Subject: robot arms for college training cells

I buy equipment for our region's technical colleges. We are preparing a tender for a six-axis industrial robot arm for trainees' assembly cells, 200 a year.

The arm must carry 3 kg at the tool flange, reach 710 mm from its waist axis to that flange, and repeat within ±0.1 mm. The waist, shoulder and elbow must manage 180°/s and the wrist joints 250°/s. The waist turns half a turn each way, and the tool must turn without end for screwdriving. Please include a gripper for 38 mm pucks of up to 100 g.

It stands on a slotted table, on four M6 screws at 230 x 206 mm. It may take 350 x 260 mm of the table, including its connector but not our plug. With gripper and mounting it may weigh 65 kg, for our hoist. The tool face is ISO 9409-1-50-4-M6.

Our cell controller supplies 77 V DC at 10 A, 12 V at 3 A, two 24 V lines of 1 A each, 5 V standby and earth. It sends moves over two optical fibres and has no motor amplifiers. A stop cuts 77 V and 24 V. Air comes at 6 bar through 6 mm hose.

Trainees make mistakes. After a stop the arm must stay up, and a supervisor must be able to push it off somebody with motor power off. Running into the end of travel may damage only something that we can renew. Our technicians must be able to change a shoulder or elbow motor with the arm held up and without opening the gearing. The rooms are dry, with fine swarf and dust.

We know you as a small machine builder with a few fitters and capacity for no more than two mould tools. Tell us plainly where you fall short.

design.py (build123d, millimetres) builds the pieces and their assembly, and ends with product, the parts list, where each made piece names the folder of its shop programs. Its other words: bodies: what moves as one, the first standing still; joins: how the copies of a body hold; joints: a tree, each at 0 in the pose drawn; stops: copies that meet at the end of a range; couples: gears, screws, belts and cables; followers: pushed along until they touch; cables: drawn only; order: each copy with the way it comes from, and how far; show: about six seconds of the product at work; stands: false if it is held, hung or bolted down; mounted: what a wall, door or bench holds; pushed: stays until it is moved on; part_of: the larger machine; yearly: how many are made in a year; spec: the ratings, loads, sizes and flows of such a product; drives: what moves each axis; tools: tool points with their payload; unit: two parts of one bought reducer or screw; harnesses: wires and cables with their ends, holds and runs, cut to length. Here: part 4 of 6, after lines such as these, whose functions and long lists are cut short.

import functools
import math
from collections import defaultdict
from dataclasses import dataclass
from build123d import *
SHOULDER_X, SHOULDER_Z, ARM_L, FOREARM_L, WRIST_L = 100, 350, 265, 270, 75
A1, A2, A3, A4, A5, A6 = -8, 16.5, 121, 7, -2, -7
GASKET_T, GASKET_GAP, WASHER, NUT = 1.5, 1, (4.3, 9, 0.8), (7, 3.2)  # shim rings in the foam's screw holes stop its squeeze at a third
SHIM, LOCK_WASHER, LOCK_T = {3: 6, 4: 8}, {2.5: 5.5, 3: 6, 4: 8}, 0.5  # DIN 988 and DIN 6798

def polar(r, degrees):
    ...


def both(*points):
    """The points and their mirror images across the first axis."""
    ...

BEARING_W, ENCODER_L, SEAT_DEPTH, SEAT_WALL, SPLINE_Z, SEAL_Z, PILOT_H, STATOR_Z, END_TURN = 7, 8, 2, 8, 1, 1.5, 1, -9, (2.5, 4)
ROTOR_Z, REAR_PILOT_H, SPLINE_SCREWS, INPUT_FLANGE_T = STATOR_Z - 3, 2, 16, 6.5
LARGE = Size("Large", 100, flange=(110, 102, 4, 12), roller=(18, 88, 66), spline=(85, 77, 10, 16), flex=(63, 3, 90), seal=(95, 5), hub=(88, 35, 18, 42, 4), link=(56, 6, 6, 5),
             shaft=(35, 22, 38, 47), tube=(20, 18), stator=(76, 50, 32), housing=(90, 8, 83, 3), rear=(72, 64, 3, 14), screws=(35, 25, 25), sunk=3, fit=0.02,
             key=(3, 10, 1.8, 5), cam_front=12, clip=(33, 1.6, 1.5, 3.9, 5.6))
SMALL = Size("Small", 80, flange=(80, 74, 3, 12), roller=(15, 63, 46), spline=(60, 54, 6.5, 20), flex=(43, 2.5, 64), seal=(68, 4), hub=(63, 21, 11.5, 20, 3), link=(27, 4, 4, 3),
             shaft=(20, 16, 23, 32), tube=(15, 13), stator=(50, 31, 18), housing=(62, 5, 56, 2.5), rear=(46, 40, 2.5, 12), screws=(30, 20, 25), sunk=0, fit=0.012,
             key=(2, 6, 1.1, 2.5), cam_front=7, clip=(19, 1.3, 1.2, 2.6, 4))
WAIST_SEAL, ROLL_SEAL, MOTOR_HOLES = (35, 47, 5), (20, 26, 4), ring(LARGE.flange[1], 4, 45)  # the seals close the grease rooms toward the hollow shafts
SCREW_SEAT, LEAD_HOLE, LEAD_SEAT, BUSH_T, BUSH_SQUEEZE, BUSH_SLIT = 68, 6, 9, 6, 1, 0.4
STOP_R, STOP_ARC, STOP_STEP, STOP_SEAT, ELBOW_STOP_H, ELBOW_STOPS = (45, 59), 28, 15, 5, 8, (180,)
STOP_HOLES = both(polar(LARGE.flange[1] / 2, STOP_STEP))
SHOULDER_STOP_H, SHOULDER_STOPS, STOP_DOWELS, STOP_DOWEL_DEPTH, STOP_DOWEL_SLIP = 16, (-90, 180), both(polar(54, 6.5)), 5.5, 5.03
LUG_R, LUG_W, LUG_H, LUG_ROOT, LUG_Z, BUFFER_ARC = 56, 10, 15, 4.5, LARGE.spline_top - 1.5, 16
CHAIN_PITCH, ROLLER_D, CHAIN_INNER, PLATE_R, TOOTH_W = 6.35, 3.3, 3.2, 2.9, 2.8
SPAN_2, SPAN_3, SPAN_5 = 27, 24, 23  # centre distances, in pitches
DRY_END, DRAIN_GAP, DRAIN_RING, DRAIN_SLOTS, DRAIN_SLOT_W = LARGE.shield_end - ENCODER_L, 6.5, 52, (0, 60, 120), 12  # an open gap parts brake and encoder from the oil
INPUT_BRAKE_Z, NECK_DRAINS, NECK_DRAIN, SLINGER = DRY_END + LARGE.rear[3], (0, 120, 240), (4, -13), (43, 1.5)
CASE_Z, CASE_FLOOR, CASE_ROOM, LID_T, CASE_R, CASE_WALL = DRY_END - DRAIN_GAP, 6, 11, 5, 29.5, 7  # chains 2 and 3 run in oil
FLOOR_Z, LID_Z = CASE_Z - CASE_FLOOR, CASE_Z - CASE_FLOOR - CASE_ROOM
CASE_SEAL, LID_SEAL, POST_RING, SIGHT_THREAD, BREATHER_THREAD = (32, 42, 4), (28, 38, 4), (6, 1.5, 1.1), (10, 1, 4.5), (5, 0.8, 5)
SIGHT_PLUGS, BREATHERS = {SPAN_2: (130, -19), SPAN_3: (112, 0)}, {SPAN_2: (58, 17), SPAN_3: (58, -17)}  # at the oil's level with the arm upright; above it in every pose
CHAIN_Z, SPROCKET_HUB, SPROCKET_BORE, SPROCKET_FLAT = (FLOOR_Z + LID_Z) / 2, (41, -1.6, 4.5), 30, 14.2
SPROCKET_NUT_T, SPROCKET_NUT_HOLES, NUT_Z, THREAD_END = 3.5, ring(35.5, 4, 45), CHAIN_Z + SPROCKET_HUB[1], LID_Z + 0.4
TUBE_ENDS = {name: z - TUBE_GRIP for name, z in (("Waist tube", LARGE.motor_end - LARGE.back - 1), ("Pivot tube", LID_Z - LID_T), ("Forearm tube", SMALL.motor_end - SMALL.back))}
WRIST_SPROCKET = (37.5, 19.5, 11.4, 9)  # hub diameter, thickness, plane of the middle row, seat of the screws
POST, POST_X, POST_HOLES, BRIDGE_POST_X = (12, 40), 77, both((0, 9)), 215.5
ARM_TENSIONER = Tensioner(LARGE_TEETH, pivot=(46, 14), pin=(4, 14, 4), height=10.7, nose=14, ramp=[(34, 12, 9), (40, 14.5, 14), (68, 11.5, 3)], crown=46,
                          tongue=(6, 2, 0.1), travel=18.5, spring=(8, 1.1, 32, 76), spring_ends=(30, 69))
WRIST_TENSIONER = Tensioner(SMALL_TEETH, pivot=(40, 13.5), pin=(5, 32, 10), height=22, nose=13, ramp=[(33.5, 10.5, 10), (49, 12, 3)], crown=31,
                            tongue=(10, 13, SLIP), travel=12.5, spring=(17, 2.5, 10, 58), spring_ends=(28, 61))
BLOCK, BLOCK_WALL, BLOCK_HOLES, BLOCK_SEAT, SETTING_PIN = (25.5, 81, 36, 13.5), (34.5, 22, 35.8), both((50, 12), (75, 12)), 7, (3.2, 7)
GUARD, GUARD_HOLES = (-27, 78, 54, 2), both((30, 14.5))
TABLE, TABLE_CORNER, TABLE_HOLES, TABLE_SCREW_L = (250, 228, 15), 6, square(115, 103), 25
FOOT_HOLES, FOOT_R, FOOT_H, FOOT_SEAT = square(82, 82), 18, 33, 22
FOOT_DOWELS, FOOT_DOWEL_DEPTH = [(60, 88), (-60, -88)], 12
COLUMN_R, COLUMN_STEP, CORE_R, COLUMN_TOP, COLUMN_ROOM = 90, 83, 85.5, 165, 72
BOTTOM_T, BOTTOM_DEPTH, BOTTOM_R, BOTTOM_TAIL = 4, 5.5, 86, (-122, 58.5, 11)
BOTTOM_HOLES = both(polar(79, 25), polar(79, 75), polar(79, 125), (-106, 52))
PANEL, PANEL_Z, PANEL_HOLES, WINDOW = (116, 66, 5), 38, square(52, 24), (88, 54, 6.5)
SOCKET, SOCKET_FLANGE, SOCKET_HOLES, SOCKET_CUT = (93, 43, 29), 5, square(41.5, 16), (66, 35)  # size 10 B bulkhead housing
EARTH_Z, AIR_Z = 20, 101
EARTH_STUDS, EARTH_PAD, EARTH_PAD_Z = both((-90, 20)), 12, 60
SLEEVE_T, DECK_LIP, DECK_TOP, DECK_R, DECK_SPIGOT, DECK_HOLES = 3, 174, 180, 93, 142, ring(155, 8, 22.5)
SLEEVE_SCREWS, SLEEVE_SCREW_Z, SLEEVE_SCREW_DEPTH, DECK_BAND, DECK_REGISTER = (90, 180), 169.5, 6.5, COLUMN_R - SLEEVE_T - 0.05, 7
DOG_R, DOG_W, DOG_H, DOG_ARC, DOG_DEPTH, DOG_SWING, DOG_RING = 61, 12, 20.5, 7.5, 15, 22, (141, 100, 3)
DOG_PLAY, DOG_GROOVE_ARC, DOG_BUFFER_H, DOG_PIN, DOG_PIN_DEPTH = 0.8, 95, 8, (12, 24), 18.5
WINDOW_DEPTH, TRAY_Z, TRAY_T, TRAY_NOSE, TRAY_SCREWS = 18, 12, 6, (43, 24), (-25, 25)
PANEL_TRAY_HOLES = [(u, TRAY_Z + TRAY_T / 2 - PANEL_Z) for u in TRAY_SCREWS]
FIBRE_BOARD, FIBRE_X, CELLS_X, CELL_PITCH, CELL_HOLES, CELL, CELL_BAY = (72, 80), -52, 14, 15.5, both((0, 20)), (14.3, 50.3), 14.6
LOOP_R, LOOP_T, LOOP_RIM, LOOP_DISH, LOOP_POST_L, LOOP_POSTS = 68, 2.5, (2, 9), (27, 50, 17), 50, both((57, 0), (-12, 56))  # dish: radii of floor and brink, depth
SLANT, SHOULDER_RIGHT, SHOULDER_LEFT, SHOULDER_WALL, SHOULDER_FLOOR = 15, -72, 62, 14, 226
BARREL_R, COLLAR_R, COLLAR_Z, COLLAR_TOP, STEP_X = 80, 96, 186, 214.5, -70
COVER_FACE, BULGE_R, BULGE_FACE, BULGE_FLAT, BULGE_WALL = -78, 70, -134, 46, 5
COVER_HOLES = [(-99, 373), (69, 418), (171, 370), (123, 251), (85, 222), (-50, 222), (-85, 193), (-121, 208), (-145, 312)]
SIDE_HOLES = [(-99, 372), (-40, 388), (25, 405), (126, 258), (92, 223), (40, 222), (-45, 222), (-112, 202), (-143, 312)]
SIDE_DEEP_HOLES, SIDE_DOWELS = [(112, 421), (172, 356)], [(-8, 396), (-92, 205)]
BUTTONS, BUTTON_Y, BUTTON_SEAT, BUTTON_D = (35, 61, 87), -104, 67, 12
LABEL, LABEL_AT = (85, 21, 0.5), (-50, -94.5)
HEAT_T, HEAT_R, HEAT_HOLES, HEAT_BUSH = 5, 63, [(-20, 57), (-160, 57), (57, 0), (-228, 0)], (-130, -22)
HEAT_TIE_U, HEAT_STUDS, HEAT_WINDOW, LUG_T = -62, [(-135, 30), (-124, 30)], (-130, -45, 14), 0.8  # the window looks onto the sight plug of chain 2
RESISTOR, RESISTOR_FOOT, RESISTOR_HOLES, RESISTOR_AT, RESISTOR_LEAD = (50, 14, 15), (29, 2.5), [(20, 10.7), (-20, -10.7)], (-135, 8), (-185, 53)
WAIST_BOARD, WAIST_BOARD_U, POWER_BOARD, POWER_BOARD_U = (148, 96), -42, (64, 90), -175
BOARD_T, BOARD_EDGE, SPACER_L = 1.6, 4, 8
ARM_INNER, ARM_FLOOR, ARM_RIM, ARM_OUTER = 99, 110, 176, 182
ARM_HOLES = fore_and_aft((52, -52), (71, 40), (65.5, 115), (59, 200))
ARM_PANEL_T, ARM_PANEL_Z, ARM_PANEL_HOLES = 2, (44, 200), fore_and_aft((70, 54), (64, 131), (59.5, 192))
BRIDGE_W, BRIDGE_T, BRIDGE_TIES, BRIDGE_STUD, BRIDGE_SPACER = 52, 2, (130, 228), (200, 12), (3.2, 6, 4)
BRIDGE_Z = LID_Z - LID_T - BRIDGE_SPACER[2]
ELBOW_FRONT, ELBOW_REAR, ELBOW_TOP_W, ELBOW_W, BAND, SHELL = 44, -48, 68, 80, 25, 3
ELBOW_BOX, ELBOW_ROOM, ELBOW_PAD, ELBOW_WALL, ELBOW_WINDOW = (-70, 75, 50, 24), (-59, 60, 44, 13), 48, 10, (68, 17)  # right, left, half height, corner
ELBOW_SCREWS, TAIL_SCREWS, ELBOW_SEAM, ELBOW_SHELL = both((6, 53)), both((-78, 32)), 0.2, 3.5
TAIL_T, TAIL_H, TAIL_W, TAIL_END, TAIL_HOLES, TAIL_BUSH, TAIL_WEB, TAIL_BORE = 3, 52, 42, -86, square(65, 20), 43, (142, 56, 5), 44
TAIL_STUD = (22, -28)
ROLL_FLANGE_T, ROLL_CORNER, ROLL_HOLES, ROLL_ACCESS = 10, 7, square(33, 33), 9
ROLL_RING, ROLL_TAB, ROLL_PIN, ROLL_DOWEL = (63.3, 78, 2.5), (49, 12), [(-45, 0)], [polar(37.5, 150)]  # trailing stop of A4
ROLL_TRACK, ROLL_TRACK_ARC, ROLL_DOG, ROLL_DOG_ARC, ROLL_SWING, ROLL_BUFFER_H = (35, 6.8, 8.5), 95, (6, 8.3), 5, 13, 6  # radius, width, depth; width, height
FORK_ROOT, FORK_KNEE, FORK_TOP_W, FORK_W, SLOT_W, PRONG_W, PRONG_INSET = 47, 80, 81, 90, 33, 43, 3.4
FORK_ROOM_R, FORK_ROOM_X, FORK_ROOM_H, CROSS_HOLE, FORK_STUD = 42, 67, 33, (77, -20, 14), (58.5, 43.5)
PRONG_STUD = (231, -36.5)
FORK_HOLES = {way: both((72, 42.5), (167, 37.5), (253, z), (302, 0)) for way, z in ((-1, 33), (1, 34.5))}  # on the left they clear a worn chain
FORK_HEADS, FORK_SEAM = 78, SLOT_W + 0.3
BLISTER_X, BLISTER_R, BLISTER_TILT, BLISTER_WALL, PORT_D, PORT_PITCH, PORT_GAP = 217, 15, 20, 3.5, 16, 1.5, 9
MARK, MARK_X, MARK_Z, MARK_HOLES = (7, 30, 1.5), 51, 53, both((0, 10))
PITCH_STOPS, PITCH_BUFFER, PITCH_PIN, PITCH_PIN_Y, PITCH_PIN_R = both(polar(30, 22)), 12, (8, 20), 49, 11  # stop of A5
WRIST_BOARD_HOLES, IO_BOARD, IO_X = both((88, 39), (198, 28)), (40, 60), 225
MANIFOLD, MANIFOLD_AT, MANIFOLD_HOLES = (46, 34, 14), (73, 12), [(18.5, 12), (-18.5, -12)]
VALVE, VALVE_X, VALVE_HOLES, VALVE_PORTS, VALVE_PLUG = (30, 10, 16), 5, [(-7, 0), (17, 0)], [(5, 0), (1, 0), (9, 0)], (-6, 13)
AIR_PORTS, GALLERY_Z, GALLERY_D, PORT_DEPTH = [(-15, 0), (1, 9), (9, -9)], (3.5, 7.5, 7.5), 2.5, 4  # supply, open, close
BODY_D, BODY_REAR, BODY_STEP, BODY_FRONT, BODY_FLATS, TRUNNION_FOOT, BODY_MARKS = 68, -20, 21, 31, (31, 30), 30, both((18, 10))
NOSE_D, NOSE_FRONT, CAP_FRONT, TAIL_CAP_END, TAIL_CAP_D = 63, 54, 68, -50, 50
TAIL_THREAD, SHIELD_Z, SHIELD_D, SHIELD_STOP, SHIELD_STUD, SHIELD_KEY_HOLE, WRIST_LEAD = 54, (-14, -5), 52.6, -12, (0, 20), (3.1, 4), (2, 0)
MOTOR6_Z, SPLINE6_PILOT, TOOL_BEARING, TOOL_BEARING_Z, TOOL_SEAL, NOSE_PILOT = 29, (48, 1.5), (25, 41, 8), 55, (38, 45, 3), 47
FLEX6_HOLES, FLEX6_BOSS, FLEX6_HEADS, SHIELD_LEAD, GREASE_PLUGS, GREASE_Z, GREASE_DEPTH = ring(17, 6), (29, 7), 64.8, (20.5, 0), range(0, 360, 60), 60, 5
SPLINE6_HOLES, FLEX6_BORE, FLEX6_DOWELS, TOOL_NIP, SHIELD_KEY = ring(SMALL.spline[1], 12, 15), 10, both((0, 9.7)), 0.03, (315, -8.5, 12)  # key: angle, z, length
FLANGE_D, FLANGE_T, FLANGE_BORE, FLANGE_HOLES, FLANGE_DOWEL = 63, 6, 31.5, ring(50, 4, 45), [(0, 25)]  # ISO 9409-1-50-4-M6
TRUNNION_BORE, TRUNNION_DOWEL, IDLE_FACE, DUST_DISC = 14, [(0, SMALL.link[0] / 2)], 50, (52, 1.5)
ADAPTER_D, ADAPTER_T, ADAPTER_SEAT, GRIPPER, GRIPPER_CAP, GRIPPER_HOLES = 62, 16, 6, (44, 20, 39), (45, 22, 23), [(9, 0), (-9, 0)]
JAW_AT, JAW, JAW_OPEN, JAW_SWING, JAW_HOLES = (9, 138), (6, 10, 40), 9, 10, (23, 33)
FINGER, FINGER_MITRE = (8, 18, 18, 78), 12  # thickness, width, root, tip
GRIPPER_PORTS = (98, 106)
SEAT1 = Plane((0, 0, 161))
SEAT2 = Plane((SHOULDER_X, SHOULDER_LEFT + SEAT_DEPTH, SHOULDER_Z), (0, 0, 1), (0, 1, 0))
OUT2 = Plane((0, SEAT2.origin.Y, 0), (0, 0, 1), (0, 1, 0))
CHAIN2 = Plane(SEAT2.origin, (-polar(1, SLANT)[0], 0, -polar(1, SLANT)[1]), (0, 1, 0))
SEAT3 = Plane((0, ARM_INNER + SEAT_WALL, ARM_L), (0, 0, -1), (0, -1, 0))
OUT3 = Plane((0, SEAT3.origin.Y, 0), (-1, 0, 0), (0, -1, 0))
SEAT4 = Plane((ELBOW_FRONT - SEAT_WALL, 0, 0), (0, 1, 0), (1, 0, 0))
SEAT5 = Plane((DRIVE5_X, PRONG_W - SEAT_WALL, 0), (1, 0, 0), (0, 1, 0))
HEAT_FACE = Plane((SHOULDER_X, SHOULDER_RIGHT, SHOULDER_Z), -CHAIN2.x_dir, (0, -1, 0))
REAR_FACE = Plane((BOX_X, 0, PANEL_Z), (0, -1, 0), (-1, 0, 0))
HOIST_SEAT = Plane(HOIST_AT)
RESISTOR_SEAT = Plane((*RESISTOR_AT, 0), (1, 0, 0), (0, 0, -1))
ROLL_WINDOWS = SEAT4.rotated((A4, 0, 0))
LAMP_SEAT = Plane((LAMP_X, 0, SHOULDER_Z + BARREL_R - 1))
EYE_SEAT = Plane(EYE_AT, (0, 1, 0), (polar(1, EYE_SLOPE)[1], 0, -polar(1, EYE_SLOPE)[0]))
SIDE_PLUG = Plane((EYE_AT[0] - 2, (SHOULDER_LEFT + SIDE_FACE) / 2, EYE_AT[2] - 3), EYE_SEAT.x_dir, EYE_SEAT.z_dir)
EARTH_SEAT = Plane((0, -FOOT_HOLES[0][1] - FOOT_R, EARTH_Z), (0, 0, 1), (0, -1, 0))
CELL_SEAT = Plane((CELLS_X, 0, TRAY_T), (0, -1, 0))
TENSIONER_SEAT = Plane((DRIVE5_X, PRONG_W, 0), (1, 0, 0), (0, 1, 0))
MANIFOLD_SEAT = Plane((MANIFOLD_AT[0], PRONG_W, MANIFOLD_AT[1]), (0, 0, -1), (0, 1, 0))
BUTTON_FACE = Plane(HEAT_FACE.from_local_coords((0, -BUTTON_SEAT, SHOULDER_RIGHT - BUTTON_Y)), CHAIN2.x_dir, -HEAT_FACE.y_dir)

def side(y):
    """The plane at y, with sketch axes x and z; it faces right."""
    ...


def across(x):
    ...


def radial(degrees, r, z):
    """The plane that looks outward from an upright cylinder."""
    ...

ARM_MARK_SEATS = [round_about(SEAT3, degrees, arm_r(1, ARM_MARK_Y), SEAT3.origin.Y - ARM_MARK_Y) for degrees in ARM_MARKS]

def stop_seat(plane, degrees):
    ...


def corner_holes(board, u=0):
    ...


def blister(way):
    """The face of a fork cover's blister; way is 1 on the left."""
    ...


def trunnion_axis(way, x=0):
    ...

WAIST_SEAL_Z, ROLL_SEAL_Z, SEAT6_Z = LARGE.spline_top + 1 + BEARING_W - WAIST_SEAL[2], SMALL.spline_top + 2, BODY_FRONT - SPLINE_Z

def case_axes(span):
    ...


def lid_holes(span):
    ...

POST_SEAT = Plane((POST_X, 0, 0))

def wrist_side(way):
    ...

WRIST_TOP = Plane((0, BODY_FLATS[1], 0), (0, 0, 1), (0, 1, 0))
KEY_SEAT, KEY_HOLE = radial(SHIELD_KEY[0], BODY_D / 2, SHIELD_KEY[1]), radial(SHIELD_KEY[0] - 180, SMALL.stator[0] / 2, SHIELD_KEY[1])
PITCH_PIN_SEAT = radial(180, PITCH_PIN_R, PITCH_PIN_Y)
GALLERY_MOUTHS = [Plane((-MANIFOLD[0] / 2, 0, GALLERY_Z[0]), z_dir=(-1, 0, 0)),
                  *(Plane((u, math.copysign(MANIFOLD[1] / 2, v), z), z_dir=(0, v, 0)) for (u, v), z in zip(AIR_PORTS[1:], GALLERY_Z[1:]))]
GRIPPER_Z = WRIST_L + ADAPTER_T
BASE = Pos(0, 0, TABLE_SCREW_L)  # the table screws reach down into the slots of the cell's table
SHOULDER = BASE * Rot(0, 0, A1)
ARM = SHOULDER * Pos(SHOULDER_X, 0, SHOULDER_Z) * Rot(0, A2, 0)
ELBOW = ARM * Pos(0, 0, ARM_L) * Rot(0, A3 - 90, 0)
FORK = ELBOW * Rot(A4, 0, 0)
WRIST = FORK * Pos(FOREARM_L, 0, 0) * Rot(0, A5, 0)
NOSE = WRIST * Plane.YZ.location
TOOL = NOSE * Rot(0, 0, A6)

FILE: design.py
JAWS = [TOOL * Rot(0, 0, turn) * Pos(JAW_AT[0], 0, JAW_AT[1]) * Rot(0, JAW_OPEN, 0) for turn in (0, 180)]
UP, DOWN, LEFT, RIGHT, FRONT, BACK, FLIP = (0, 0, 1), (0, 0, -1), (0, 1, 0), (0, -1, 0), (1, 0, 0), (-1, 0, 0), Rot(180, 0, 0)
PLACES, BODIES, JOINS = defaultdict(list), {"base": []}, []


def point(frame, *p):
    return [round(v, 4) for v in (frame * Pos(*p)).position]


def toward(frame, way):
    return [round(v, 7) for v in (frame * Pos(*way)).position - frame.position]


def copy_of(piece, body, place):
    PLACES[piece].append(place)
    BODIES.setdefault(body, []).append(name := f"{piece}-{len(PLACES[piece])}")
    return name


def copies(piece, shape):
    return [place * shape for place in PLACES[piece]]


class Steps(list):
    """Steps of assembly. A way is given in the axes of the piece that comes in."""

    def add(self, names, place, way, travel):
        self.append({"put": names, "from": toward(place, way), "travel": travel} if any("put" in step for step in self) else {"put": names})

    def put(self, piece, body, place, way=UP, travel=60, **joins):
        name = copy_of(piece, body, place)
        JOINS.extend([name, other, kind] for kind, other in joins.items())
        self.add([name], place, way, travel)
        return name

    def unit(self, parts, place, way=UP, travel=60, joins=("glue", "glue")):
        """Two parts that are bought as one: (piece, body, the copy that it is joined to)."""
        names = [copy_of(piece, body, place) for piece, body, _ in parts]
        JOINS.extend([name, part[2], join] for name, part, join in zip(names, parts, joins) if part[2])
        self.add(names, place, way, travel)
        return names

    def pattern(self, piece, body, frame, points, z, heads=UP, travel=45, **joins):
        names = [copy_of(piece, body, frame * Pos(*p, z) * (FLIP if heads == DOWN else Pos())) for p in points]
        JOINS.extend([name, other, kind] for name in names for kind, other in joins.items())
        self.add(names, frame, heads, travel)
        return names

    def bearing(self, kind, outer, inner, place, way, travel=60):
        return self.unit([(f"{kind} bearing outer ring", *outer), (f"{kind} bearing inner ring", *inner)], place, way, travel, ("glue", "press"))

    def reroute(self, frame, *moves):
        """Gives the last step a way in of several moves, from its place outward."""
        self[-1] = {"put": self[-1]["put"], "path": [toward(frame, move) for move in moves]}

    def group(self, name, steps, frame, way, travel):
        ORDER.append({"group": name, "steps": steps})
        self.add([f"@{name}"], frame, way, travel)


ORDER = Steps()


def cap(d, length):
    return f"Cap screw M{d}x{length}"


def painted(d, length):
    return f"Painted screw M{d}x{length}"


def plated(d, length):
    return f"Plated screw M{d}x{length}"


def next_copy(piece):
    return f"{piece}-{len(PLACES[piece]) + 1}"


def sunk(d, length):
    return f"Countersunk screw M{d}x{length}"


def build_motor(steps, s, shaft_piece, link, rotor, at, braked=True, turned_by=0):
    """turned_by: the angle of the shaft's flats from the leads."""
    housing = steps.put(f"{s.name} motor housing", link, at)
    shaft = next_copy(shaft_piece)
    steps.bearing(s.name, (link, housing), (rotor, shaft), at * Pos(0, 0, -1 - BEARING_W), DOWN)
    steps.put(f"{s.name} stator", link, at, DOWN, glue=housing)
    steps.put("Lead bush", link, at * radial(0, s.housing[0] / 2 - BUSH_T + 0.2, s.lead_z).location, UP, 15, press=housing)
    steps.put(shaft_piece, rotor, at * Rot(0, 0, turned_by), DOWN, 90)
    steps.put(f"{s.name} rotor", rotor, at, DOWN, 90, glue=shaft)
    steps.bearing(s.name, (link, housing.replace("motor housing", "end shield")), (rotor, shaft), at * Pos(0, 0, s.rear_bearing - BEARING_W), DOWN)
    steps.put(f"{s.name} end shield", link, at, DOWN)
    steps.pattern(cap(s.housing[3], 12), link, at, s.shield_holes, s.shield_end, DOWN)
    for kind, z in (("brake", s.shield_end), ("encoder", s.brake_end)) if braked else (("encoder", s.shield_end),):
        steps.unit([(f"{s.name} {kind}", link, None), (f"{s.name} {kind} disc", rotor, shaft)], at * Pos(0, 0, z), DOWN)
        PLACES[f"{s.name} {kind} disc"][-1] = at * Pos(0, 0, z) * Rot(0, 0, turned_by)
    steps.pattern(cap(s.rear[2], s.screws[2] if braked else 12), link, at, s.rear_holes, z - ENCODER_L + s.sunk, DOWN)
    return shaft


def fit_key(steps, s, shaft, rotor, keyed):
    steps.put(f"{s.name} key", rotor, keyed, FRONT, 10, press=shaft)


def fit_circlip(steps, s, shaft, rotor, keyed):
    steps.put(f"{s.name} circlip", rotor, keyed * Pos(0, 0, s.cam_front), UP, 30, snap=shaft)


def fit_reducer(steps, s, shaft, link, rotor, output, fixed, turning, keyed):
    """keyed: the gear head's seat, with x toward the shaft's key."""
    fit_key(steps, s, shaft, rotor, keyed)
    parts = [("roller bearing outer ring", link, fixed), ("roller bearing inner ring", output, turning), ("flexspline", link, fixed), ("circular spline", output, turning), ("wave generator", rotor, keyed)]
    names = [copy_of(f"{s.name} {piece}", body, place) for piece, body, place in parts]
    steps.add(names, fixed, UP, 60)
    JOINS.append([names[-1], shaft, "press"])


def mount_drive(steps, name, bench, s, carrier, link, fixed, flange_t):
    """The seal is pressed into the open link first, and the drive goes in through it."""
    steps.put(f"{s.name} lip seal", link, fixed * Pos(0, 0, SEAL_Z), DOWN, 100, press=carrier)
    steps.group(name, bench, fixed, DOWN, 130)
    steps.pattern(cap(s.flange[2], s.screws[0]), link, fixed, s.flange_holes, -s.back - flange_t, DOWN)


def mount_hub(steps, axis, bench, s, output, turning, tube=None):
    """The hub comes from outside, with what has been fitted to it on the bench."""
    steps.group(f"{axis} hub", bench, turning, UP, 60)
    steps.pattern(cap(s.flange[2], s.screws[1]), output, turning, s.spline_holes, s.hub[2])
    if tube:
        liner = steps.put(tube, output, turning, UP, 140, glue=bench[0]["put"][0])
        steps.put(f"{s.name} tube bush", output, turning * Pos(0, 0, TUBE_ENDS[tube]), DOWN, 15, press=liner)


def dowelled_hub(piece, s, output, turning):
    bench = Steps()
    hub = bench.put(piece, output, turning)
    bench.pattern(f"Dowel {s.link[3]}x{2 * s.link[3] + 2}", output, turning, s.dowel, s.hub[1] - s.link[3] - 1, press=hub)
    return bench, hub


def inline_drive(steps, axis, s, shaft, carrier, link, output, fixed, turning, leads, braked=True):
    """Motor and gear head on one shaft; leads is the angle at which the motor's wires leave."""
    bench, motor = Steps(), fixed * Pos(0, 0, -s.back) * Rot(0, 0, leads)
    rotor, keyed = f"{axis} rotor", fixed * Rot(0, 0, leads)
    shaft = build_motor(bench, s, shaft, link, rotor, motor, braked)
    fit_reducer(bench, s, shaft, link, rotor, output, fixed, turning, keyed)
    fit_circlip(bench, s, shaft, rotor, keyed)
    mount_drive(steps, f"{axis} drive", bench, s, carrier, link, fixed, s.housing[1])
    return motor


def spring_place(t, floor):
    return floor * Pos(t.spring_ends[0], 0, t.height / 2) * Rot(0, 90, 0)


def fit_blades(steps, t, piece, link, floor):
    for turn in (Pos(), Pos(0, 0, t.height) * FLIP):
        steps.put(piece, link, floor * turn, toward(turn, UP), 30)


def fit_chain_case(steps, axis, name, span, link, along, shafts):
    """Slingers, case, sprockets, chain, tensioner and lid. The elbow's lid shares its last two screws with the cable bridge."""
    t, middle, floor, bodies = ARM_TENSIONER, along * POST_SEAT.location, along * Pos(0, 0, FLOOR_Z) * FLIP, (f"{axis} input", f"{axis} rotor")
    for place, body, shaft in zip(case_axes(span), bodies, shafts):
        steps.put("Slinger", body, along * Pos(*place, CASE_Z + 1), DOWN, press=shaft)
    steps.pattern("Post O-ring", link, middle, POST_HOLES, CASE_Z + POST_RING[2], DOWN)
    bench = Steps()
    case = bench.put(f"{name} chain case", link, along)
    for place in case_axes(span):
        bench.put("Case seal", link, along * Pos(*place, FLOOR_Z), press=case)
    bench.pattern("Drain ring", link, along, case_axes(span), CASE_Z, glue=case)
    bench.put("Breather", link, along * Pos(*BREATHERS[span], CASE_Z))
    bench.pattern("Dowel 4x14", link, floor, both(t.pivot), -t.pin[2], press=case)
    steps.group(f"{axis} chain case", bench, along, DOWN, 60)
    steps.pattern(sunk(4, 12), link, middle, POST_HOLES, FLOOR_Z, DOWN)
    for place, body in zip(case_axes(span), bodies):
        steps.put("Arm sprocket", body, along * Pos(*place, CHAIN_Z), DOWN)
        steps.put("Sprocket nut", body, along * Pos(*place, NUT_Z), DOWN)
    steps.append({"put": [copy_of(f"{name} chain", link, along * Pos(0, 0, CHAIN_Z))], "in_place": "wound"})  # laid on open, and closed by a connecting link
    fit_blades(steps, t, "Tensioner blade", link, floor)
    bench = Steps()
    bench.put("Spring seat", link, floor)
    bench.put("Arm chain spring", link, spring_place(t, floor))
    bench.put("Arm wedge", link, floor, FRONT)
    steps.group(f"{axis} tensioner", bench, along, DOWN, 60)
    bench = Steps()
    bench.put("Lid seal", link, along * Pos(0, 0, LID_Z) * FLIP, DOWN, press=bench.put(f"{name} chain lid", link, along))
    steps.group(f"{axis} chain lid", bench, along, DOWN, 60)
    steps.pattern(cap(3, 12), link, along, lid_holes(span)[:-2 if span == SPAN_3 else None], LID_Z - LID_T, DOWN)
    steps.pattern("Sight plug", link, along, [SIGHT_PLUGS[span]], LID_Z - LID_T, DOWN)


def chain_drive(steps, axis, name, span, carrier, link, output, fixed, turning, along, leads, post_screw):
    """A gear head on the axis and a motor beside it; along looks from the one to the other. post_screw: piece and height of its seat."""
    s, bench, cover, body, shaft = LARGE, Steps(), fixed * Pos(0, 0, -LARGE.back), f"{axis} input", next_copy("Input shaft")
    bench.bearing(s.name, (link, bench.put("Input cover", link, cover)), (body, shaft), cover * Pos(0, 0, -1 - BEARING_W), UP)
    bench.put("Input shaft", body, along, DOWN, 100)
    fit_reducer(bench, s, shaft, link, body, output, fixed, turning, along)
    bench.bearing(s.name, (output, next_copy("Large hub")), (body, shaft), fixed * Pos(0, 0, s.spline_top + 1), UP)
    bench.unit([("Large brake", link, None), ("Large brake disc", body, shaft)], fixed * Pos(0, 0, INPUT_BRAKE_Z), DOWN)
    PLACES["Large brake disc"][-1] = along * Pos(0, 0, INPUT_BRAKE_Z)
    bench.pattern(cap(s.rear[2], 20), link, fixed, s.rear_holes, DRY_END, DOWN)
    mount_drive(steps, f"{axis} gear head", bench, s, carrier, link, fixed, INPUT_FLANGE_T)
    bench, foot = Steps(), along * Pos(span * CHAIN_PITCH, 0, 0)
    motor = foot * Rot(0, 0, leads)
    motor_shaft = build_motor(bench, s, "Chain motor shaft", link, f"{axis} rotor", motor, braked=False, turned_by=-leads)
    steps.group(f"{axis} motor", bench, fixed, DOWN, 100)
    for piece, z in (("Washer M4", -s.housing[1]), (cap(4, 14), -s.housing[1] - WASHER[2])):
        steps.pattern(piece, link, foot, MOTOR_HOLES, z, DOWN)
    steps.put("Tensioner post", link, along * POST_SEAT.location, DOWN, 100)
    steps.pattern(post_screw[0], link, along * POST_SEAT.location, POST_HOLES, post_screw[1])
    fit_chain_case(steps, axis, name, span, link, along, (shaft, motor_shaft))
    bench, hub = dowelled_hub("Large hub", s, output, turning)
    bench.put("Stop buffer", output, turning * Pos(0, 0, LUG_Z), FRONT, glue=hub)
    mount_hub(steps, axis, bench, s, output, turning, "Pivot tube")
    return motor


def bolt_link(s, body, turning, thickness, length, bush):
    ORDER.pattern(cap(s.link[1], length), body, turning, s.link_holes, s.hub[1] + thickness, travel=length + 2)
    return turning * Pos(0, 0, s.hub[1] + s.hub[4] + bush)


def fit_stops(steps, piece, link, frame, plane, carrier, angles):
    for degrees in angles:
        place = frame * stop_seat(plane, degrees).location
        steps.pattern("Dowel 5x10", link, place, STOP_DOWELS, -STOP_DOWEL_DEPTH, press=carrier)
        steps.put(piece, link, place)
        steps.pattern(painted(4, 12), link, place, STOP_HOLES, STOP_SEAT)


def fit_earths(steps, body, face, points, d, length, way=UP):
    """Earth screws, each with a toothed washer over the room of one ring lug."""
    steps.pattern(f"Lock washer M{d}", body, face, points, way[2] * LUG_T, way)
    return steps.pattern(plated(d, length), body, face, points, way[2] * (LUG_T + LOCK_T), way)


def fit_fork_cover(steps, piece, insert, way):
    bench = Steps()
    bench.put(piece, "fork", FORK)
    bench.put(insert, "fork", FORK * blister(way).location)
    bench.put("Lock nut", "fork", FORK * blister(way).offset(-BLISTER_WALL).location, DOWN, 20)
    steps.group(piece.lower(), bench, FORK, (0, way, 0), 50)
    steps.pattern(painted(3, 40), "fork", FORK * Plane.XZ.location, FORK_HOLES[way], -way * FORK_HEADS, (0, 0, -way))


def fit_board(piece, body, face, points, steps=ORDER):
    steps.pattern("Board spacer", body, face, points, 0)
    steps.put(piece, body, face * Pos(0, 0, SPACER_L))
    steps.pattern(cap(3, 6), body, face, points, SPACER_L + BOARD_T)


def fit_gasket(piece, body, face, points, d, way=UP):
    """The gap lies over the face."""
    ORDER.put(piece, body, face * Pos(0, 0, (GASKET_GAP - GASKET_T) / 2), way)
    ORDER.pattern(f"Shim ring M{d}", body, face, points, GASKET_GAP * (way == DOWN), way)


# ---- Base and A1
ORDER.put("Base", "base", BASE)
ORDER.put("Earth screw", "base", BASE * EARTH_SEAT.offset(-1).location)  # blanks the thread for the cell's earth strap
BASE_EARTHS = fit_earths(ORDER, "base", BASE * Pos(0, 0, EARTH_PAD_Z), EARTH_STUDS, 4, 10, DOWN)
ORDER.put("Column sleeve", "base", BASE, UP, 100)
INLET = BASE * radial(180, COLUMN_R, AIR_Z).location
ORDER.put("Air inlet", "base", INLET)
deck = Steps()
deck.put("Waist deck", "base", BASE)
HUB1 = SHOULDER * SEAT1.location
MOTOR1 = inline_drive(deck, "A1", LARGE, "Waist shaft", "Waist deck-1", "base", "shoulder", BASE * SEAT1.location, HUB1, 0)
waist_hub, hub_copy = dowelled_hub("Waist hub", LARGE, "shoulder", HUB1)
waist_hub.put("Waist shaft seal", "shoulder", HUB1 * Pos(0, 0, WAIST_SEAL_Z), DOWN, press=hub_copy)
mount_hub(deck, "A1", waist_hub, LARGE, "shoulder", HUB1, "Waist tube")
for turn in (Pos(), Pos(0, 0, DOG_BUFFER_H) * FLIP):
    deck.put("Waist buffer", "base", BASE * Pos(0, 0, DECK_TOP - DOG_DEPTH) * turn, toward(turn, UP), press="Waist deck-1")
ORDER.group("deck", deck, BASE, UP, 120)
ORDER.pattern(cap(6, 20), "base", BASE, DECK_HOLES, DECK_TOP - 7)
for turn in SLEEVE_SCREWS:
    ORDER.put(cap(3, 8), "base", BASE * radial(turn, COLUMN_R, SLEEVE_SCREW_Z).location)
ORDER.put("V-ring", "base", BASE, press="Waist deck-1")  # stretched over the rim
ORDER.put("Stop ring", "stop dog", BASE * Pos(0, 0, DECK_TOP - DOG_RING[2]))
ORDER.put("Stop dog", "stop dog", BASE * Pos(0, 0, DECK_TOP - DOG_DEPTH + 0.2), glue="Stop ring-1")
housing = Steps()
housing.put("Shoulder housing", "shoulder", SHOULDER)
housing.pattern("Dowel 12x24", "shoulder", SHOULDER, [(DOG_R, 0)], COLLAR_Z + DOG_PIN_DEPTH, DOWN, press="Shoulder housing-1")
for eye in (EYE_SEAT.offset(-1), HOIST_SEAT):  # blank the threads for the eyes
    housing.put("Painted plug M10x12", "shoulder", SHOULDER * eye.location)
housing.put("Lamp", "shoulder", SHOULDER * LAMP_SEAT.location)
ORDER.group("shoulder housing", housing, BASE, UP, 60)
BUSH1 = bolt_link(LARGE, "shoulder", HUB1, SHOULDER_FLOOR - SEAT1.origin.Z - LARGE.hub[1], 40, 19)
ORDER.put("Waist bush", "shoulder", BUSH1, UP, 20, press="Shoulder housing-1")

# ---- A2, built on the side plate
plate = Steps()
plate.put("Side plate", "shoulder", SHOULDER)
MOTOR2 = chain_drive(plate, "A2", "Shoulder", SPAN_2, "Side plate-1", "shoulder", "upper arm", SHOULDER * SEAT2.location, ARM * OUT2.location, SHOULDER * CHAIN2.location, -45, (cap(4, 20), 12))
fit_stops(plate, "Shoulder stop block", "shoulder", SHOULDER, SEAT2, "Side plate-1", SHOULDER_STOPS)
plate.put("Painted plug M5x5", "shoulder", SHOULDER * SIDE_PLUG.offset(-0.5).location)
ORDER.pattern("Dowel 6x16", "shoulder", SHOULDER * side(SHOULDER_LEFT).location, SIDE_DOWELS, 9, DOWN, press="Shoulder housing-1")
ORDER.group("side plate", plate, SHOULDER, LEFT, 110)
ORDER.pattern(cap(5, 16), "shoulder", SHOULDER * side(SHOULDER_LEFT).location, SIDE_HOLES, -4.5, DOWN)
ORDER.pattern(cap(5, 35), "shoulder", SHOULDER * side(SHOULDER_LEFT).location, SIDE_DEEP_HOLES, -24, DOWN)

# ---- Upper arm and A3
arm, GEAR3 = Steps(), ARM * SEAT3.location
arm.put("Upper arm", "upper arm", ARM)
MOTOR3 = chain_drive(arm, "A3", "Elbow", SPAN_3, "Upper arm-1", "upper arm", "elbow", GEAR3, ELBOW * OUT3.location, GEAR3, 45, (sunk(4, 12), SEAT_WALL - ARM_PANEL_T))
arm.put("Bridge post", "upper arm", GEAR3 * Pos(BRIDGE_POST_X, 0, 0), DOWN, 90)
arm.pattern(sunk(4, 12), "upper arm", GEAR3 * Pos(BRIDGE_POST_X, 0, 0), POST_HOLES, SEAT_WALL - ARM_PANEL_T)
arm.put("Arm panel", "upper arm", ARM * side(ARM_INNER + ARM_PANEL_T).location)
arm.pattern("Panel screw", "upper arm", ARM * side(ARM_INNER).location, ARM_PANEL_HOLES, 0)
fit_stops(arm, "Stop block", "upper arm", ARM, SEAT3, "Upper arm-1", ELBOW_STOPS)
for mark in ARM_MARK_SEATS:  # their heads seat the gauge for A3
    arm.put(painted(2.5, 4), "upper arm", ARM * mark.location)
ORDER.group("upper arm", arm, ARM, LEFT, 60)
BUSH2 = bolt_link(LARGE, "upper arm", ARM * OUT2.location, SEAT_WALL, 16, 0)
ORDER.put("Shoulder bush", "upper arm", BUSH2, UP, 20, press="Upper arm-1")
bridge, BRIDGE = Steps(), GEAR3 * Pos(0, 0, BRIDGE_Z - BRIDGE_T)
bridge.put("Cable bridge", "upper arm", BRIDGE)
ARM_EARTH, = fit_earths(bridge, "upper arm", BRIDGE, [BRIDGE_STUD], 4, 8, DOWN)
bridge.pattern("Nut M4", "upper arm", BRIDGE, [BRIDGE_STUD], BRIDGE_T)
ORDER.pattern("Bridge spacer", "upper arm", GEAR3, lid_holes(SPAN_3)[-2:], LID_Z - LID_T, DOWN)
ORDER.group("cable bridge", bridge, BRIDGE, DOWN, 60)
ORDER.pattern(cap(4, 10), "upper arm", BRIDGE * Pos(BRIDGE_POST_X, 0, 0), POST_HOLES, 0, DOWN)
ORDER.pattern(cap(3, 20), "upper arm", BRIDGE, lid_holes(SPAN_3)[-2:], 0, DOWN)

# ---- Elbow and A4
ORDER.put("Elbow housing", "elbow", ELBOW, RIGHT)
BUSH3 = bolt_link(LARGE, "elbow", ELBOW * OUT3.location, ELBOW_WALL, 20, 0)
ORDER.put("Elbow bush", "elbow", BUSH3, UP, 20, press="Elbow housing-1")
HUB4, roll_hub = FORK * SEAT4.location, Steps()
MOTOR4 = inline_drive(ORDER, "A4", SMALL, "Roll shaft", "Elbow housing-1", "elbow", "fork", ELBOW * SEAT4.location, HUB4, 60, False)
ROLL_GAP = SEAT_WALL + (FORK_ROOT - ELBOW_FRONT - ROLL_RING[2]) / 2
ELBOW_PIN, = ORDER.pattern("Dowel 5x12", "elbow", ELBOW * SEAT4.location, ROLL_PIN, SEAT_WALL + ROLL_RING[2] - 12, press="Elbow housing-1")
hub_copy = roll_hub.put("Roll hub", "fork", HUB4)
roll_hub.put("Roll shaft seal", "fork", HUB4 * Pos(0, 0, ROLL_SEAL_Z), DOWN, press=hub_copy)
roll_hub.pattern("Dowel 5x12", "fork", HUB4, ROLL_DOWEL, SMALL.hub[1] - 8, press=hub_copy)  # clocks the fork
ROLL_FLOOR = HUB4 * Pos(0, 0, SMALL.hub[1] - ROLL_FLANGE_T + ROLL_TRACK[2])
ROLL_STOPS = [roll_hub.put("Roll buffer", "fork", ROLL_FLOOR * turn, toward(turn, DOWN), press=hub_copy) for turn in (Pos(0, 0, -ROLL_BUFFER_H), FLIP)]
roll_hub.put("Roll stop ring", "roll stop", HUB4 * Pos(0, 0, ROLL_GAP), DOWN)
mount_hub(ORDER, "A4", roll_hub, SMALL, "fork", HUB4, "Forearm tube")

# ---- Fork and A5
fork, GEAR5 = Steps(), FORK * SEAT5.location
fork.put("Fork", "fork", FORK)
BUSH4 = FORK * SEAT4.offset(SMALL.hub[1] + SMALL.hub[4]).location
fork.put("Forearm bush", "fork", BUSH4, DOWN, 30, press="Fork-1")
HUB5 = GEAR5 * Rot(0, 0, A5)
MOTOR5 = inline_drive(fork, "A5", SMALL, "Pitch shaft", "Fork-1", "fork", "A5 output", GEAR5, HUB5, 180)
mount_hub(fork, "A5", dowelled_hub("Small hub", SMALL, "A5 output", HUB5)[0], SMALL, "A5 output", HUB5)

# ---- Wrist and A6
wrist, MOTOR6, REAR6 = Steps(), NOSE * Pos(0, 0, MOTOR6_Z), NOSE * Rot(0, 0, 180)
wrist.put("Wrist body", "wrist", NOSE)
wrist.bearing("Small", ("wrist", "Wrist body-1"), ("A6 rotor", "Tool shaft-1"), MOTOR6 * Pos(0, 0, -1 - BEARING_W), DOWN)
wrist.put("Small stator", "wrist", MOTOR6, DOWN, glue="Wrist body-1")
wrist.put("Lead bush", "wrist", NOSE * wrist_side(-1).location * Pos(*WRIST_LEAD, SMALL.stator[0] / 2), UP, 15, press="Wrist body-1")
wrist.put("Tool shaft", "A6 rotor", NOSE, DOWN, 70)
wrist.put("Small rotor", "A6 rotor", MOTOR6, DOWN, glue="Tool shaft-1")
wrist.bearing("Small", ("wrist", "Wrist shield-1"), ("A6 rotor", "Tool shaft-1"), NOSE * Pos(0, 0, SHIELD_Z[1] - BEARING_W), DOWN)
shield = Steps()
shield.put("Wrist shield", "wrist", REAR6)
WRIST_EARTH, = fit_earths(shield, "wrist", REAR6 * Pos(0, 0, SHIELD_Z[1]), [SHIELD_STUD], 2.5, 6)
wrist.group("wrist shield", shield, REAR6, DOWN, 60)
wrist.put("Set screw M3x12", "wrist", NOSE * KEY_SEAT.offset(-0.2).location)
wrist.unit([("Small encoder", "wrist", None), ("Small encoder disc", "A6 rotor", "Tool shaft-1")], REAR6 * Pos(0, 0, SHIELD_Z[0]), DOWN)
wrist.pattern(cap(2.5, 12), "wrist", REAR6, SMALL.rear_holes, SHIELD_Z[0] - ENCODER_L, DOWN)
wrist.put("Wrist cap", "wrist", NOSE, DOWN)
GEAR6 = NOSE * Pos(0, 0, SEAT6_Z)
fit_key(wrist, SMALL, "Tool shaft-1", "A6 rotor", GEAR6)
cup_set = Steps()
cup_set.add([copy_of("Tool circular spline", "wrist", NOSE), copy_of("Tool flexspline", "tool", TOOL), copy_of("Tool wave generator", "A6 rotor", GEAR6)], NOSE, UP, 40)
cup_set.pattern("Dowel 3x8", "tool", TOOL, FLEX6_DOWELS, TOOL_BEARING_Z - 4, press="Tool flexspline-1")
wrist.group("cup set", cup_set, NOSE, UP, 40)
JOINS.append(["Tool wave generator-1", "Tool shaft-1", "press"])
fit_circlip(wrist, SMALL, "Tool shaft-1", "A6 rotor", GEAR6)
wrist.put("Wrist nose", "wrist", NOSE)
wrist.bearing("Tool", ("wrist", "Bearing cap-1"), ("tool", "Tool flange-1"), NOSE * Pos(0, 0, TOOL_BEARING_Z), UP)
wrist.put("Bearing cap", "wrist", NOSE)
wrist.pattern(cap(3, 40), "wrist", NOSE, SPLINE6_HOLES, CAP_FRONT - 3.5)
wrist.put("Tool lip seal", "wrist", NOSE * Pos(0, 0, CAP_FRONT - TOOL_SEAL[2]), press="Bearing cap-1")
wrist.put("Tool flange", "tool", TOOL)  # its screws draw it into the inner ring, which the flexspline's boss backs
wrist.pattern(cap(4, 16), "tool", TOOL, FLEX6_HOLES, FLEX6_HEADS)
for turn in GREASE_PLUGS:
    wrist.put("Set screw M3x3", "wrist", NOSE * radial(turn, NOSE_D / 2 - 0.2, GREASE_Z).location)
wrist.pattern(plated(2, 4), "wrist", NOSE * WRIST_TOP.location, BODY_MARKS, 0)  # their heads seat the gauge for A5
fork.group("wrist", wrist, FORK, FRONT, 100)
for way, pivot in ((1, "Drive trunnion"), (-1, "Idle trunnion")):
    axis = WRIST * trunnion_axis(way).location
    fork.put("Dust disc", "wrist", axis * Pos(0, 0, BODY_FLATS[0]), LEFT, 80, press=f"{pivot}-1")
    bench = Steps()  # the bearing is pressed on here, by its inner ring
    journal = bench.put(pivot, "wrist", axis)
    if way > 0:
        fork.pattern("Dowel 3x8", "wrist", axis, TRUNNION_DOWEL, TRUNNION_FOOT - 4, travel=25, press="Wrist body-1")
        bench.put("Dowel 8x20", "wrist", axis * PITCH_PIN_SEAT.location, press=journal)
    bench.bearing("Large", ("fork", "Fork-1"), ("wrist", journal), axis * Pos(0, 0, PRONG_W - BEARING_W), DOWN)
    fork.group(pivot.lower(), bench, axis, UP, 25)
fork.pattern(cap(4, 25), "wrist", axis, SMALL.link_holes, IDLE_FACE)
WRIST_GRIP, CROSS_GRIP = axis * Pos(0, 0, TRUNNION_FOOT + 9), FORK * side(PRONG_W).location * Pos(*CROSS_HOLE[:2], 0)
fork.put("Prong bush", "wrist", WRIST_GRIP, UP, 25, press="Idle trunnion-1")
fork.put("Prong bush", "fork", CROSS_GRIP, DOWN, 25, press="Fork-1")
WHEEL5 = WRIST * trunnion_axis(1).location * Pos(0, 0, SEAT5.origin.Y + SMALL.hub[1])
fork.pattern("Dowel 3x8", "wrist", WHEEL5, SMALL.dowel, -4, travel=15, press="Drive trunnion-1")
for body, place, length in (("wrist", WHEEL5, 40), ("A5 output", HUB5 * Pos(0, 0, SMALL.hub[1]), 16)):
    fork.put("Wrist sprocket", body, place, UP, 20)
    fork.pattern(cap(4, length), body, place, SMALL.link_holes, WRIST_SPROCKET[3], travel=length + 12)
PRONG = FORK * trunnion_axis(1).location * Pos(0, 0, PRONG_W)

for place, pin in zip(PITCH_STOPS, fork.pattern("Dowel 6x16", "fork", PRONG * Pos(FOREARM_L, 0, 0), PITCH_STOPS, -6, press="Fork-1")):
    fork.put("Pitch buffer", "fork", PRONG * Pos(FOREARM_L, 0, 0) * Pos(*place, PITCH_PIN_Y - PRONG_W - BUSH_T / 2), press=pin)
TENSIONER, block = FORK * TENSIONER_SEAT.offset(BLOCK[3]).location, Steps()
block.pattern("Dowel 5x32", "fork", TENSIONER, both(WRIST_TENSIONER.pivot), -WRIST_TENSIONER.pin[2], press=block.put("Tensioner block", "fork", TENSIONER))
fork.group("tensioner block", block, TENSIONER, UP, 40)
fork.pattern(cap(3, 12), "fork", TENSIONER, BLOCK_HOLES, BLOCK_SEAT - BLOCK[3])
plunger = Steps()
plunger.put("Wrist wedge", "fork", TENSIONER)
plunger.put("Wrist chain spring", "fork", spring_place(WRIST_TENSIONER, TENSIONER), DOWN)
fork.group("A5 tensioner", plunger, TENSIONER, UP, 40)  # squeezed in with a clamp, and pinned until the guard is on
fit_blades(fork, WRIST_TENSIONER, "Tensioner shoe", "fork", TENSIONER)
fork.append({"put": [copy_of("Wrist chain", "fork", GEAR5 * Pos(0, 0, SMALL.hub[1] + WRIST_SPROCKET[2]))], "in_place": "wound"})  # greased, and closed by a connecting link
GUARD_SEAT = TENSIONER * Pos(0, 0, BLOCK_WALL[2] - BLOCK[3])
fork.put("Chain guard", "fork", GUARD_SEAT, UP, 20)
fork.pattern(sunk(3, 8), "fork", GUARD_SEAT, GUARD_HOLES, GUARD[3])

# ---- Valve
air, AIR = Steps(), FORK * MANIFOLD_SEAT.location
air.put("Manifold", "fork", AIR)
for mouth in GALLERY_MOUTHS:
    air.put("Set screw M3x3", "fork", AIR * mouth.location)
air.pattern("Hose barb", "fork", AIR, AIR_PORTS, MANIFOLD[2])
air.put("Valve", "fork", AIR * Pos(0, 0, MANIFOLD[2]))
air.pattern(cap(2, 20), "fork", AIR, VALVE_HOLES, MANIFOLD[2] + VALVE[2])
fork.group("manifold", air, AIR, UP, 20)
fork.pattern(cap(3, 20), "fork", AIR, MANIFOLD_HOLES, MANIFOLD[2], travel=22)
fit_fork_cover(fork, "Left fork cover", "Air outlet", 1)
ORDER.group("forearm", fork, FORK, FRONT, 30)
ORDER.pattern(cap(5, 16), "fork", HUB4, ROLL_HOLES, SMALL.hub[1] - ROLL_FLANGE_T / 2, DOWN, 120)
ORDER.pattern("Elbow plug", "elbow", ELBOW * ROLL_WINDOWS.location, ROLL_HOLES, SEAT_WALL - 1, DOWN, 100, press="Elbow housing-1")  # sunk, clear of the roll stop's tab
TAIL = ELBOW * across(ELBOW_REAR - TAIL_T).location
ORDER.put("Tail bracket", "elbow", ELBOW, BACK)
ORDER.pattern(cap(4, 10), "elbow", TAIL, TAIL_HOLES, 0, DOWN)
ELBOW_EARTH, = fit_earths(ORDER, "elbow", TAIL, [TAIL_STUD], 3, 6, DOWN)
TAIL_GRIP = TAIL * Pos(TAIL_BUSH, 0, (TAIL_T - BUSH_T) / 2)
ORDER.put("Forearm bush", "elbow", TAIL_GRIP, DOWN, press="Tail bracket-1")

# ---- Boards
HEAT = SHOULDER * HEAT_FACE.location
sink, DUMP = Steps(), HEAT * RESISTOR_SEAT.location
sink.put("Heat plate", "shoulder", HEAT)
sink.put("Braking resistor", "shoulder", DUMP)
sink.pattern(cap(3, 8), "shoulder", DUMP, RESISTOR_HOLES, RESISTOR_FOOT[1])
sink.put("Lead bush", "shoulder", HEAT * Pos(*RESISTOR_LEAD, (HEAT_T - BUSH_T) / 2), press="Heat plate-1")
ORDER.group("heat plate", sink, HEAT, UP, 60)
ORDER.pattern(cap(4, 12), "shoulder", HEAT, HEAT_HOLES, HEAT_T)
HEAT_EARTHS = fit_earths(ORDER, "shoulder", HEAT * Pos(0, 0, HEAT_T), HEAT_STUDS, 4, 6)
FORK_EARTH, = fit_earths(ORDER, "fork", FORK * side(-PRONG_W).location, [FORK_STUD], 4, 8)
PRONG_EARTH, = fit_earths(ORDER, "fork", FORK * side(-PRONG_W).location, [PRONG_STUD], 3, 6)
ORDER.put("Board bush", "shoulder", HEAT * Pos(*HEAT_BUSH, (HEAT_T - BUSH_T) / 2), press="Heat plate-1")
fit_board("Waist amplifier", "shoulder", HEAT * Pos(WAIST_BOARD_U, 0, HEAT_T), corner_holes(WAIST_BOARD))
fit_board("Power conditioner", "shoulder", HEAT * Pos(POWER_BOARD_U, 0, HEAT_T), corner_holes(POWER_BOARD))
fit_board("Wrist amplifier", "fork", FORK * side(-PRONG_W).location, WRIST_BOARD_HOLES)
fit_board("Tool board", "fork", FORK * side(-PRONG_W).location * Pos(IO_X, 0, 0), corner_holes(IO_BOARD))
floor, BOTTOM = Steps(), BASE * Pos(0, 0, BOTTOM_DEPTH - GASKET_GAP - BOTTOM_T)
floor.put("Bottom cover", "base", BOTTOM)
LOOP = BOTTOM * Pos(0, 0, BOTTOM_T + LOOP_POST_L)
floor.pattern("Tray post", "base", BOTTOM, LOOP_POSTS, BOTTOM_T)
floor.pattern(sunk(3, 12), "base", BOTTOM, LOOP_POSTS, 0, DOWN)
floor.put("Loop tray", "base", LOOP)
floor.pattern(sunk(3, 8), "base", LOOP, LOOP_POSTS, LOOP_T)
fit_gasket("Bottom gasket", "base", BOTTOM * Pos(0, 0, BOTTOM_T), BOTTOM_HOLES, 4, DOWN)
ORDER.group("bottom cover", floor, BASE, DOWN, 60)
ORDER.pattern(sunk(4, 12), "base", BOTTOM, BOTTOM_HOLES, 0, DOWN)
drawer, REAR, TRAY = Steps(), BASE * REAR_FACE.offset(GASKET_GAP).location, BASE * Pos(0, 0, TRAY_Z)
drawer.put("Board tray", "base", TRAY)
drawer.put("Connector panel", "base", REAR)
drawer.pattern(sunk(3, 12), "base", REAR, PANEL_TRAY_HOLES, PANEL[2])
drawer.put("Umbilical socket", "base", REAR * Pos(0, 0, PANEL[2]))
drawer.pattern(cap(4, 10), "base", REAR, SOCKET_HOLES, PANEL[2] + SOCKET_FLANGE)
fit_board("Fibre board", "base", TRAY * Pos(FIBRE_X, 0, TRAY_T), corner_holes(FIBRE_BOARD), drawer)
HOLDER = TRAY * CELL_SEAT.location
drawer.put("Cell holder", "base", HOLDER)
drawer.pattern(sunk(3, 8), "base", HOLDER, CELL_HOLES, 2.5)
for k in (-1, 0, 1):
    drawer.put("Cell", "base", HOLDER * Pos(k * CELL_PITCH, 0, 10 + (CELL[0] - CELL_BAY) / 2) * Rot(0, 0, 180 * k) * Rot(90, 0, 0) * Pos(0, 0, -CELL[1] / 2), LEFT, clamp="Cell holder-1")
fit_gasket("Panel gasket", "base", BASE * REAR_FACE.location, PANEL_HOLES, 4)
ORDER.group("drawer", drawer, BASE, BACK, 175)
ORDER.pattern(cap(4, 12), "base", REAR, PANEL_HOLES, PANEL[2])

# ---- Covers
cover = Steps()
cover.put("Shoulder cover", "shoulder", SHOULDER)
cover.put("Button label", "shoulder", HEAT * Pos(*LABEL_AT, SHOULDER_RIGHT - COVER_FACE), glue="Shoulder cover-1")
cover.pattern("Release button", "shoulder", SHOULDER * BUTTON_FACE.location, [(u, 0) for u in BUTTONS], 0)
fit_gasket("Shoulder gasket", "shoulder", SHOULDER * side(SHOULDER_RIGHT).location, COVER_HOLES, 3)
ORDER.group("shoulder cover", cover, SHOULDER, RIGHT, 70)
ORDER.pattern(painted(3, 10), "shoulder", SHOULDER * side(COVER_FACE).location, COVER_HOLES, -3, travel=15)
fit_gasket("Arm gasket", "upper arm", ARM * side(ARM_RIM + GASKET_GAP).location, ARM_HOLES, 3, DOWN)
ORDER.put("Arm cover", "upper arm", ARM, LEFT)
ORDER.pattern(painted(3, 10), "upper arm", ARM * side(ARM_OUTER).location, ARM_HOLES, 3, DOWN, 15)
for piece, way in (("Elbow top cover", UP), ("Elbow bottom cover", DOWN)):
    ORDER.put(piece, "elbow", ELBOW, way, 55)
    for points, z, length in ((ELBOW_SCREWS, ELBOW_PAD, 10), (TAIL_SCREWS, TAIL_H, 8)):
        ORDER.pattern(painted(3, length), "elbow", ELBOW, points, way[2] * (z + 4), way, 20)
fit_fork_cover(ORDER, "Right fork cover", "Tool socket", -1)
ORDER.put("Zero plate", "fork", FORK * Pos(MARK_X, 0, MARK_Z))
ORDER.pattern(plated(2.5, 6), "fork", FORK * Pos(MARK_X, 0, MARK_Z), MARK_HOLES, MARK[2])
ORDER.put("Socket cap", "fork", FORK * blister(-1).location)

# ---- Table plate and gripper
table = Steps()
table.put("Table plate", "base", BASE)
table.pattern("Dowel 6x16", "base", BASE, FOOT_DOWELS, -9, press="Table plate-1")
ORDER.group("table plate", table, BASE, DOWN, 30)  # it is the arm that is lowered onto the plate
for way in (1, -1):
    ORDER.pattern("Foot screw", "base", BASE, [p for p in FOOT_HOLES if way * p[1] > 0], FOOT_SEAT)
    ORDER.reroute(BASE, (0, 0, 50), (0, way * 200, 0))
TABLE_SCREWS = ORDER.pattern("Table screw", "base", BASE, TABLE_HOLES, 0)
hand = Steps()
hand.add([copy_of("Gripper body", "tool", TOOL), copy_of("Gripper cap", "tool", TOOL), copy_of("Gripper jaw", "left finger", JAWS[0]), copy_of("Gripper jaw", "right finger", JAWS[1])], TOOL, UP, 0)
for body, jaw in zip(("left finger", "right finger"), JAWS):
    hand.put(body.capitalize(), body, jaw, FRONT)
    hand.pattern("Finger screw", body, jaw * Plane.YZ.location, [(0, z) for z in JAW_HOLES], JAW[0] / 2 + FINGER[0] - 3.2)
GRIPPER_SIDE = TOOL * across(GRIPPER[0] / 2).location
hand.pattern("Hose barb", "tool", GRIPPER_SIDE, [(0, z) for z in GRIPPER_PORTS], 0)
hand.put("Gripper adapter", "tool", TOOL * Pos(0, 0, WRIST_L), DOWN)
hand.pattern(cap(4, 16), "tool", TOOL, GRIPPER_HOLES, GRIPPER_Z - 8, DOWN)
hand.pattern("Dowel 6x12", "tool", TOOL, FLANGE_DOWEL, WRIST_L + 6.5, DOWN, press="Gripper adapter-1")
ORDER.group("gripper", hand, TOOL, UP, 30)
ORDER.pattern(cap(6, 12), "tool", TOOL, FLANGE_HOLES, WRIST_L + ADAPTER_SEAT)


# ======== Wiring ========
# The controller feeds the umbilical socket with 77 V 10 A (motors, lamp), 12 V 3 A (logic), 24 V (brakes, valve, tool), 5 V (cells), earth and two fibres.
# It plans the moves so that all six drives together draw no more than the 10 A, and the three of the wrist no more than 6.5 A for longer than a second.
# Its two 24 V lines of 1 A each are drawn as one
# Its stop circuit cuts 77 V and 24 V, so that the motors stop and the brakes close. 12 V stays on, and the wrist amplifier shorts the unbraked motors 4 and 6.
# From the fibre board, 77 V goes on doubled contacts to the power conditioner and from there to both amplifiers;
# the other rails and the bus go to the waist amplifier, and on to the wrist amplifier.
# Motors, brakes and encoders 1 to 3: waist amplifier J11 to J32, by the main harness. Lamp, release buttons and braking resistor: power conditioner J4, J5 and J7.
# The release buttons work only while the controller gives 24 V. Release after a stop, from the 12 V and with a guarded supervisor's switch, is still to be drawn
# Motor and encoder 4: wrist amplifier J41 and J42, by the main harness; 5, with its brake: J51 and J52; 6: J61 and J62, through the right trunnion.
# Valve and tool socket: tool board J3 and J2. Air runs in the main harness from the inlet to the manifold. Each link has an earth screw of its own.
# At A1 to A4 the main harness leaves the hollow shaft in a coil round the axis, which winds and unwinds, and spreads the rest of the joint's turn to about 200 degrees a metre.
def lead(copy, frame, at, out, row=None, by="lead", **more):
    return {"on": copy, "by": by, "at": point(frame, *at), "out": toward(frame, out), **({"row": toward(frame, row)} if row else {}), **more}


def plug(card, ref, **more):
    return {"board": f"{card}-1", "ref": ref, "keyed": "numbered sleeves", **more}


def station(frame, at, along, **kind):
    return {**kind, "at": point(frame, *at), "along": toward(frame, along)}


def grip(copy, frame):
    return station(frame, (0, 0, BUSH_T / 2), UP, by=copy)


def via(frame, *places):
    return [point(frame, *p) for p in places]


def coil(frame, *marks):
    """Points every eighth of a turn round a frame's z, through marks (angle, radius, z)."""
    places = []
    for start, end in zip(marks, marks[1:]):
        count = math.ceil(abs(end[0] - start[0]) / 45)
        places += [[a + (b - a) * k / count for a, b in zip(start, end)] for k in range(count)]
    return via(frame, *((*polar(r, degrees), z) for degrees, r, z in places + [marks[-1]]))


def motor_ends(k, s, number, frame, amplifier, brake=None):
    """Motor k, its encoder and its brake, and their plugs on the amplifier."""
    r, encoder_z = s.rear[0] / 2, (s.brake_end if k in (1, 5) else s.shield_end) - ENCODER_L / 2  # only motors 1 and 5 carry their brakes
    stator, encoder = f"{s.name} stator-{number}", f"{s.name} encoder-{number}"
    ends = {f"motor{k}": lead(stator, frame, (s.stator[0] / 2 - END_TURN[0], 0, s.lead_z), FRONT, LEFT, "solder", pitch=1.8, after=stator),
            f"encoder{k}": lead(encoder, frame, (r, 0, encoder_z), FRONT, LEFT, "JST GH 6", after=encoder), f"phases{k}": plug(amplifier, f"J{k}1"), f"feedback{k}": plug(amplifier, f"J{k}2")}
    return ends | ({f"brake{k}": lead(f"{s.name} brake-{brake}", frame, (r, 0, s.shield_end - s.rear[3] / 2), FRONT, LEFT, "solder", after=f"{s.name} brake-{brake}")} if brake else {})


def wires(start, end, *cores):
    """Pin to pin, in turn; a core is (net, wire, amps)."""
    return [[net, f"{start}.{pin}", f"{end}.{pin}", kind, amps] for pin, (net, kind, amps) in enumerate(cores, 1)]
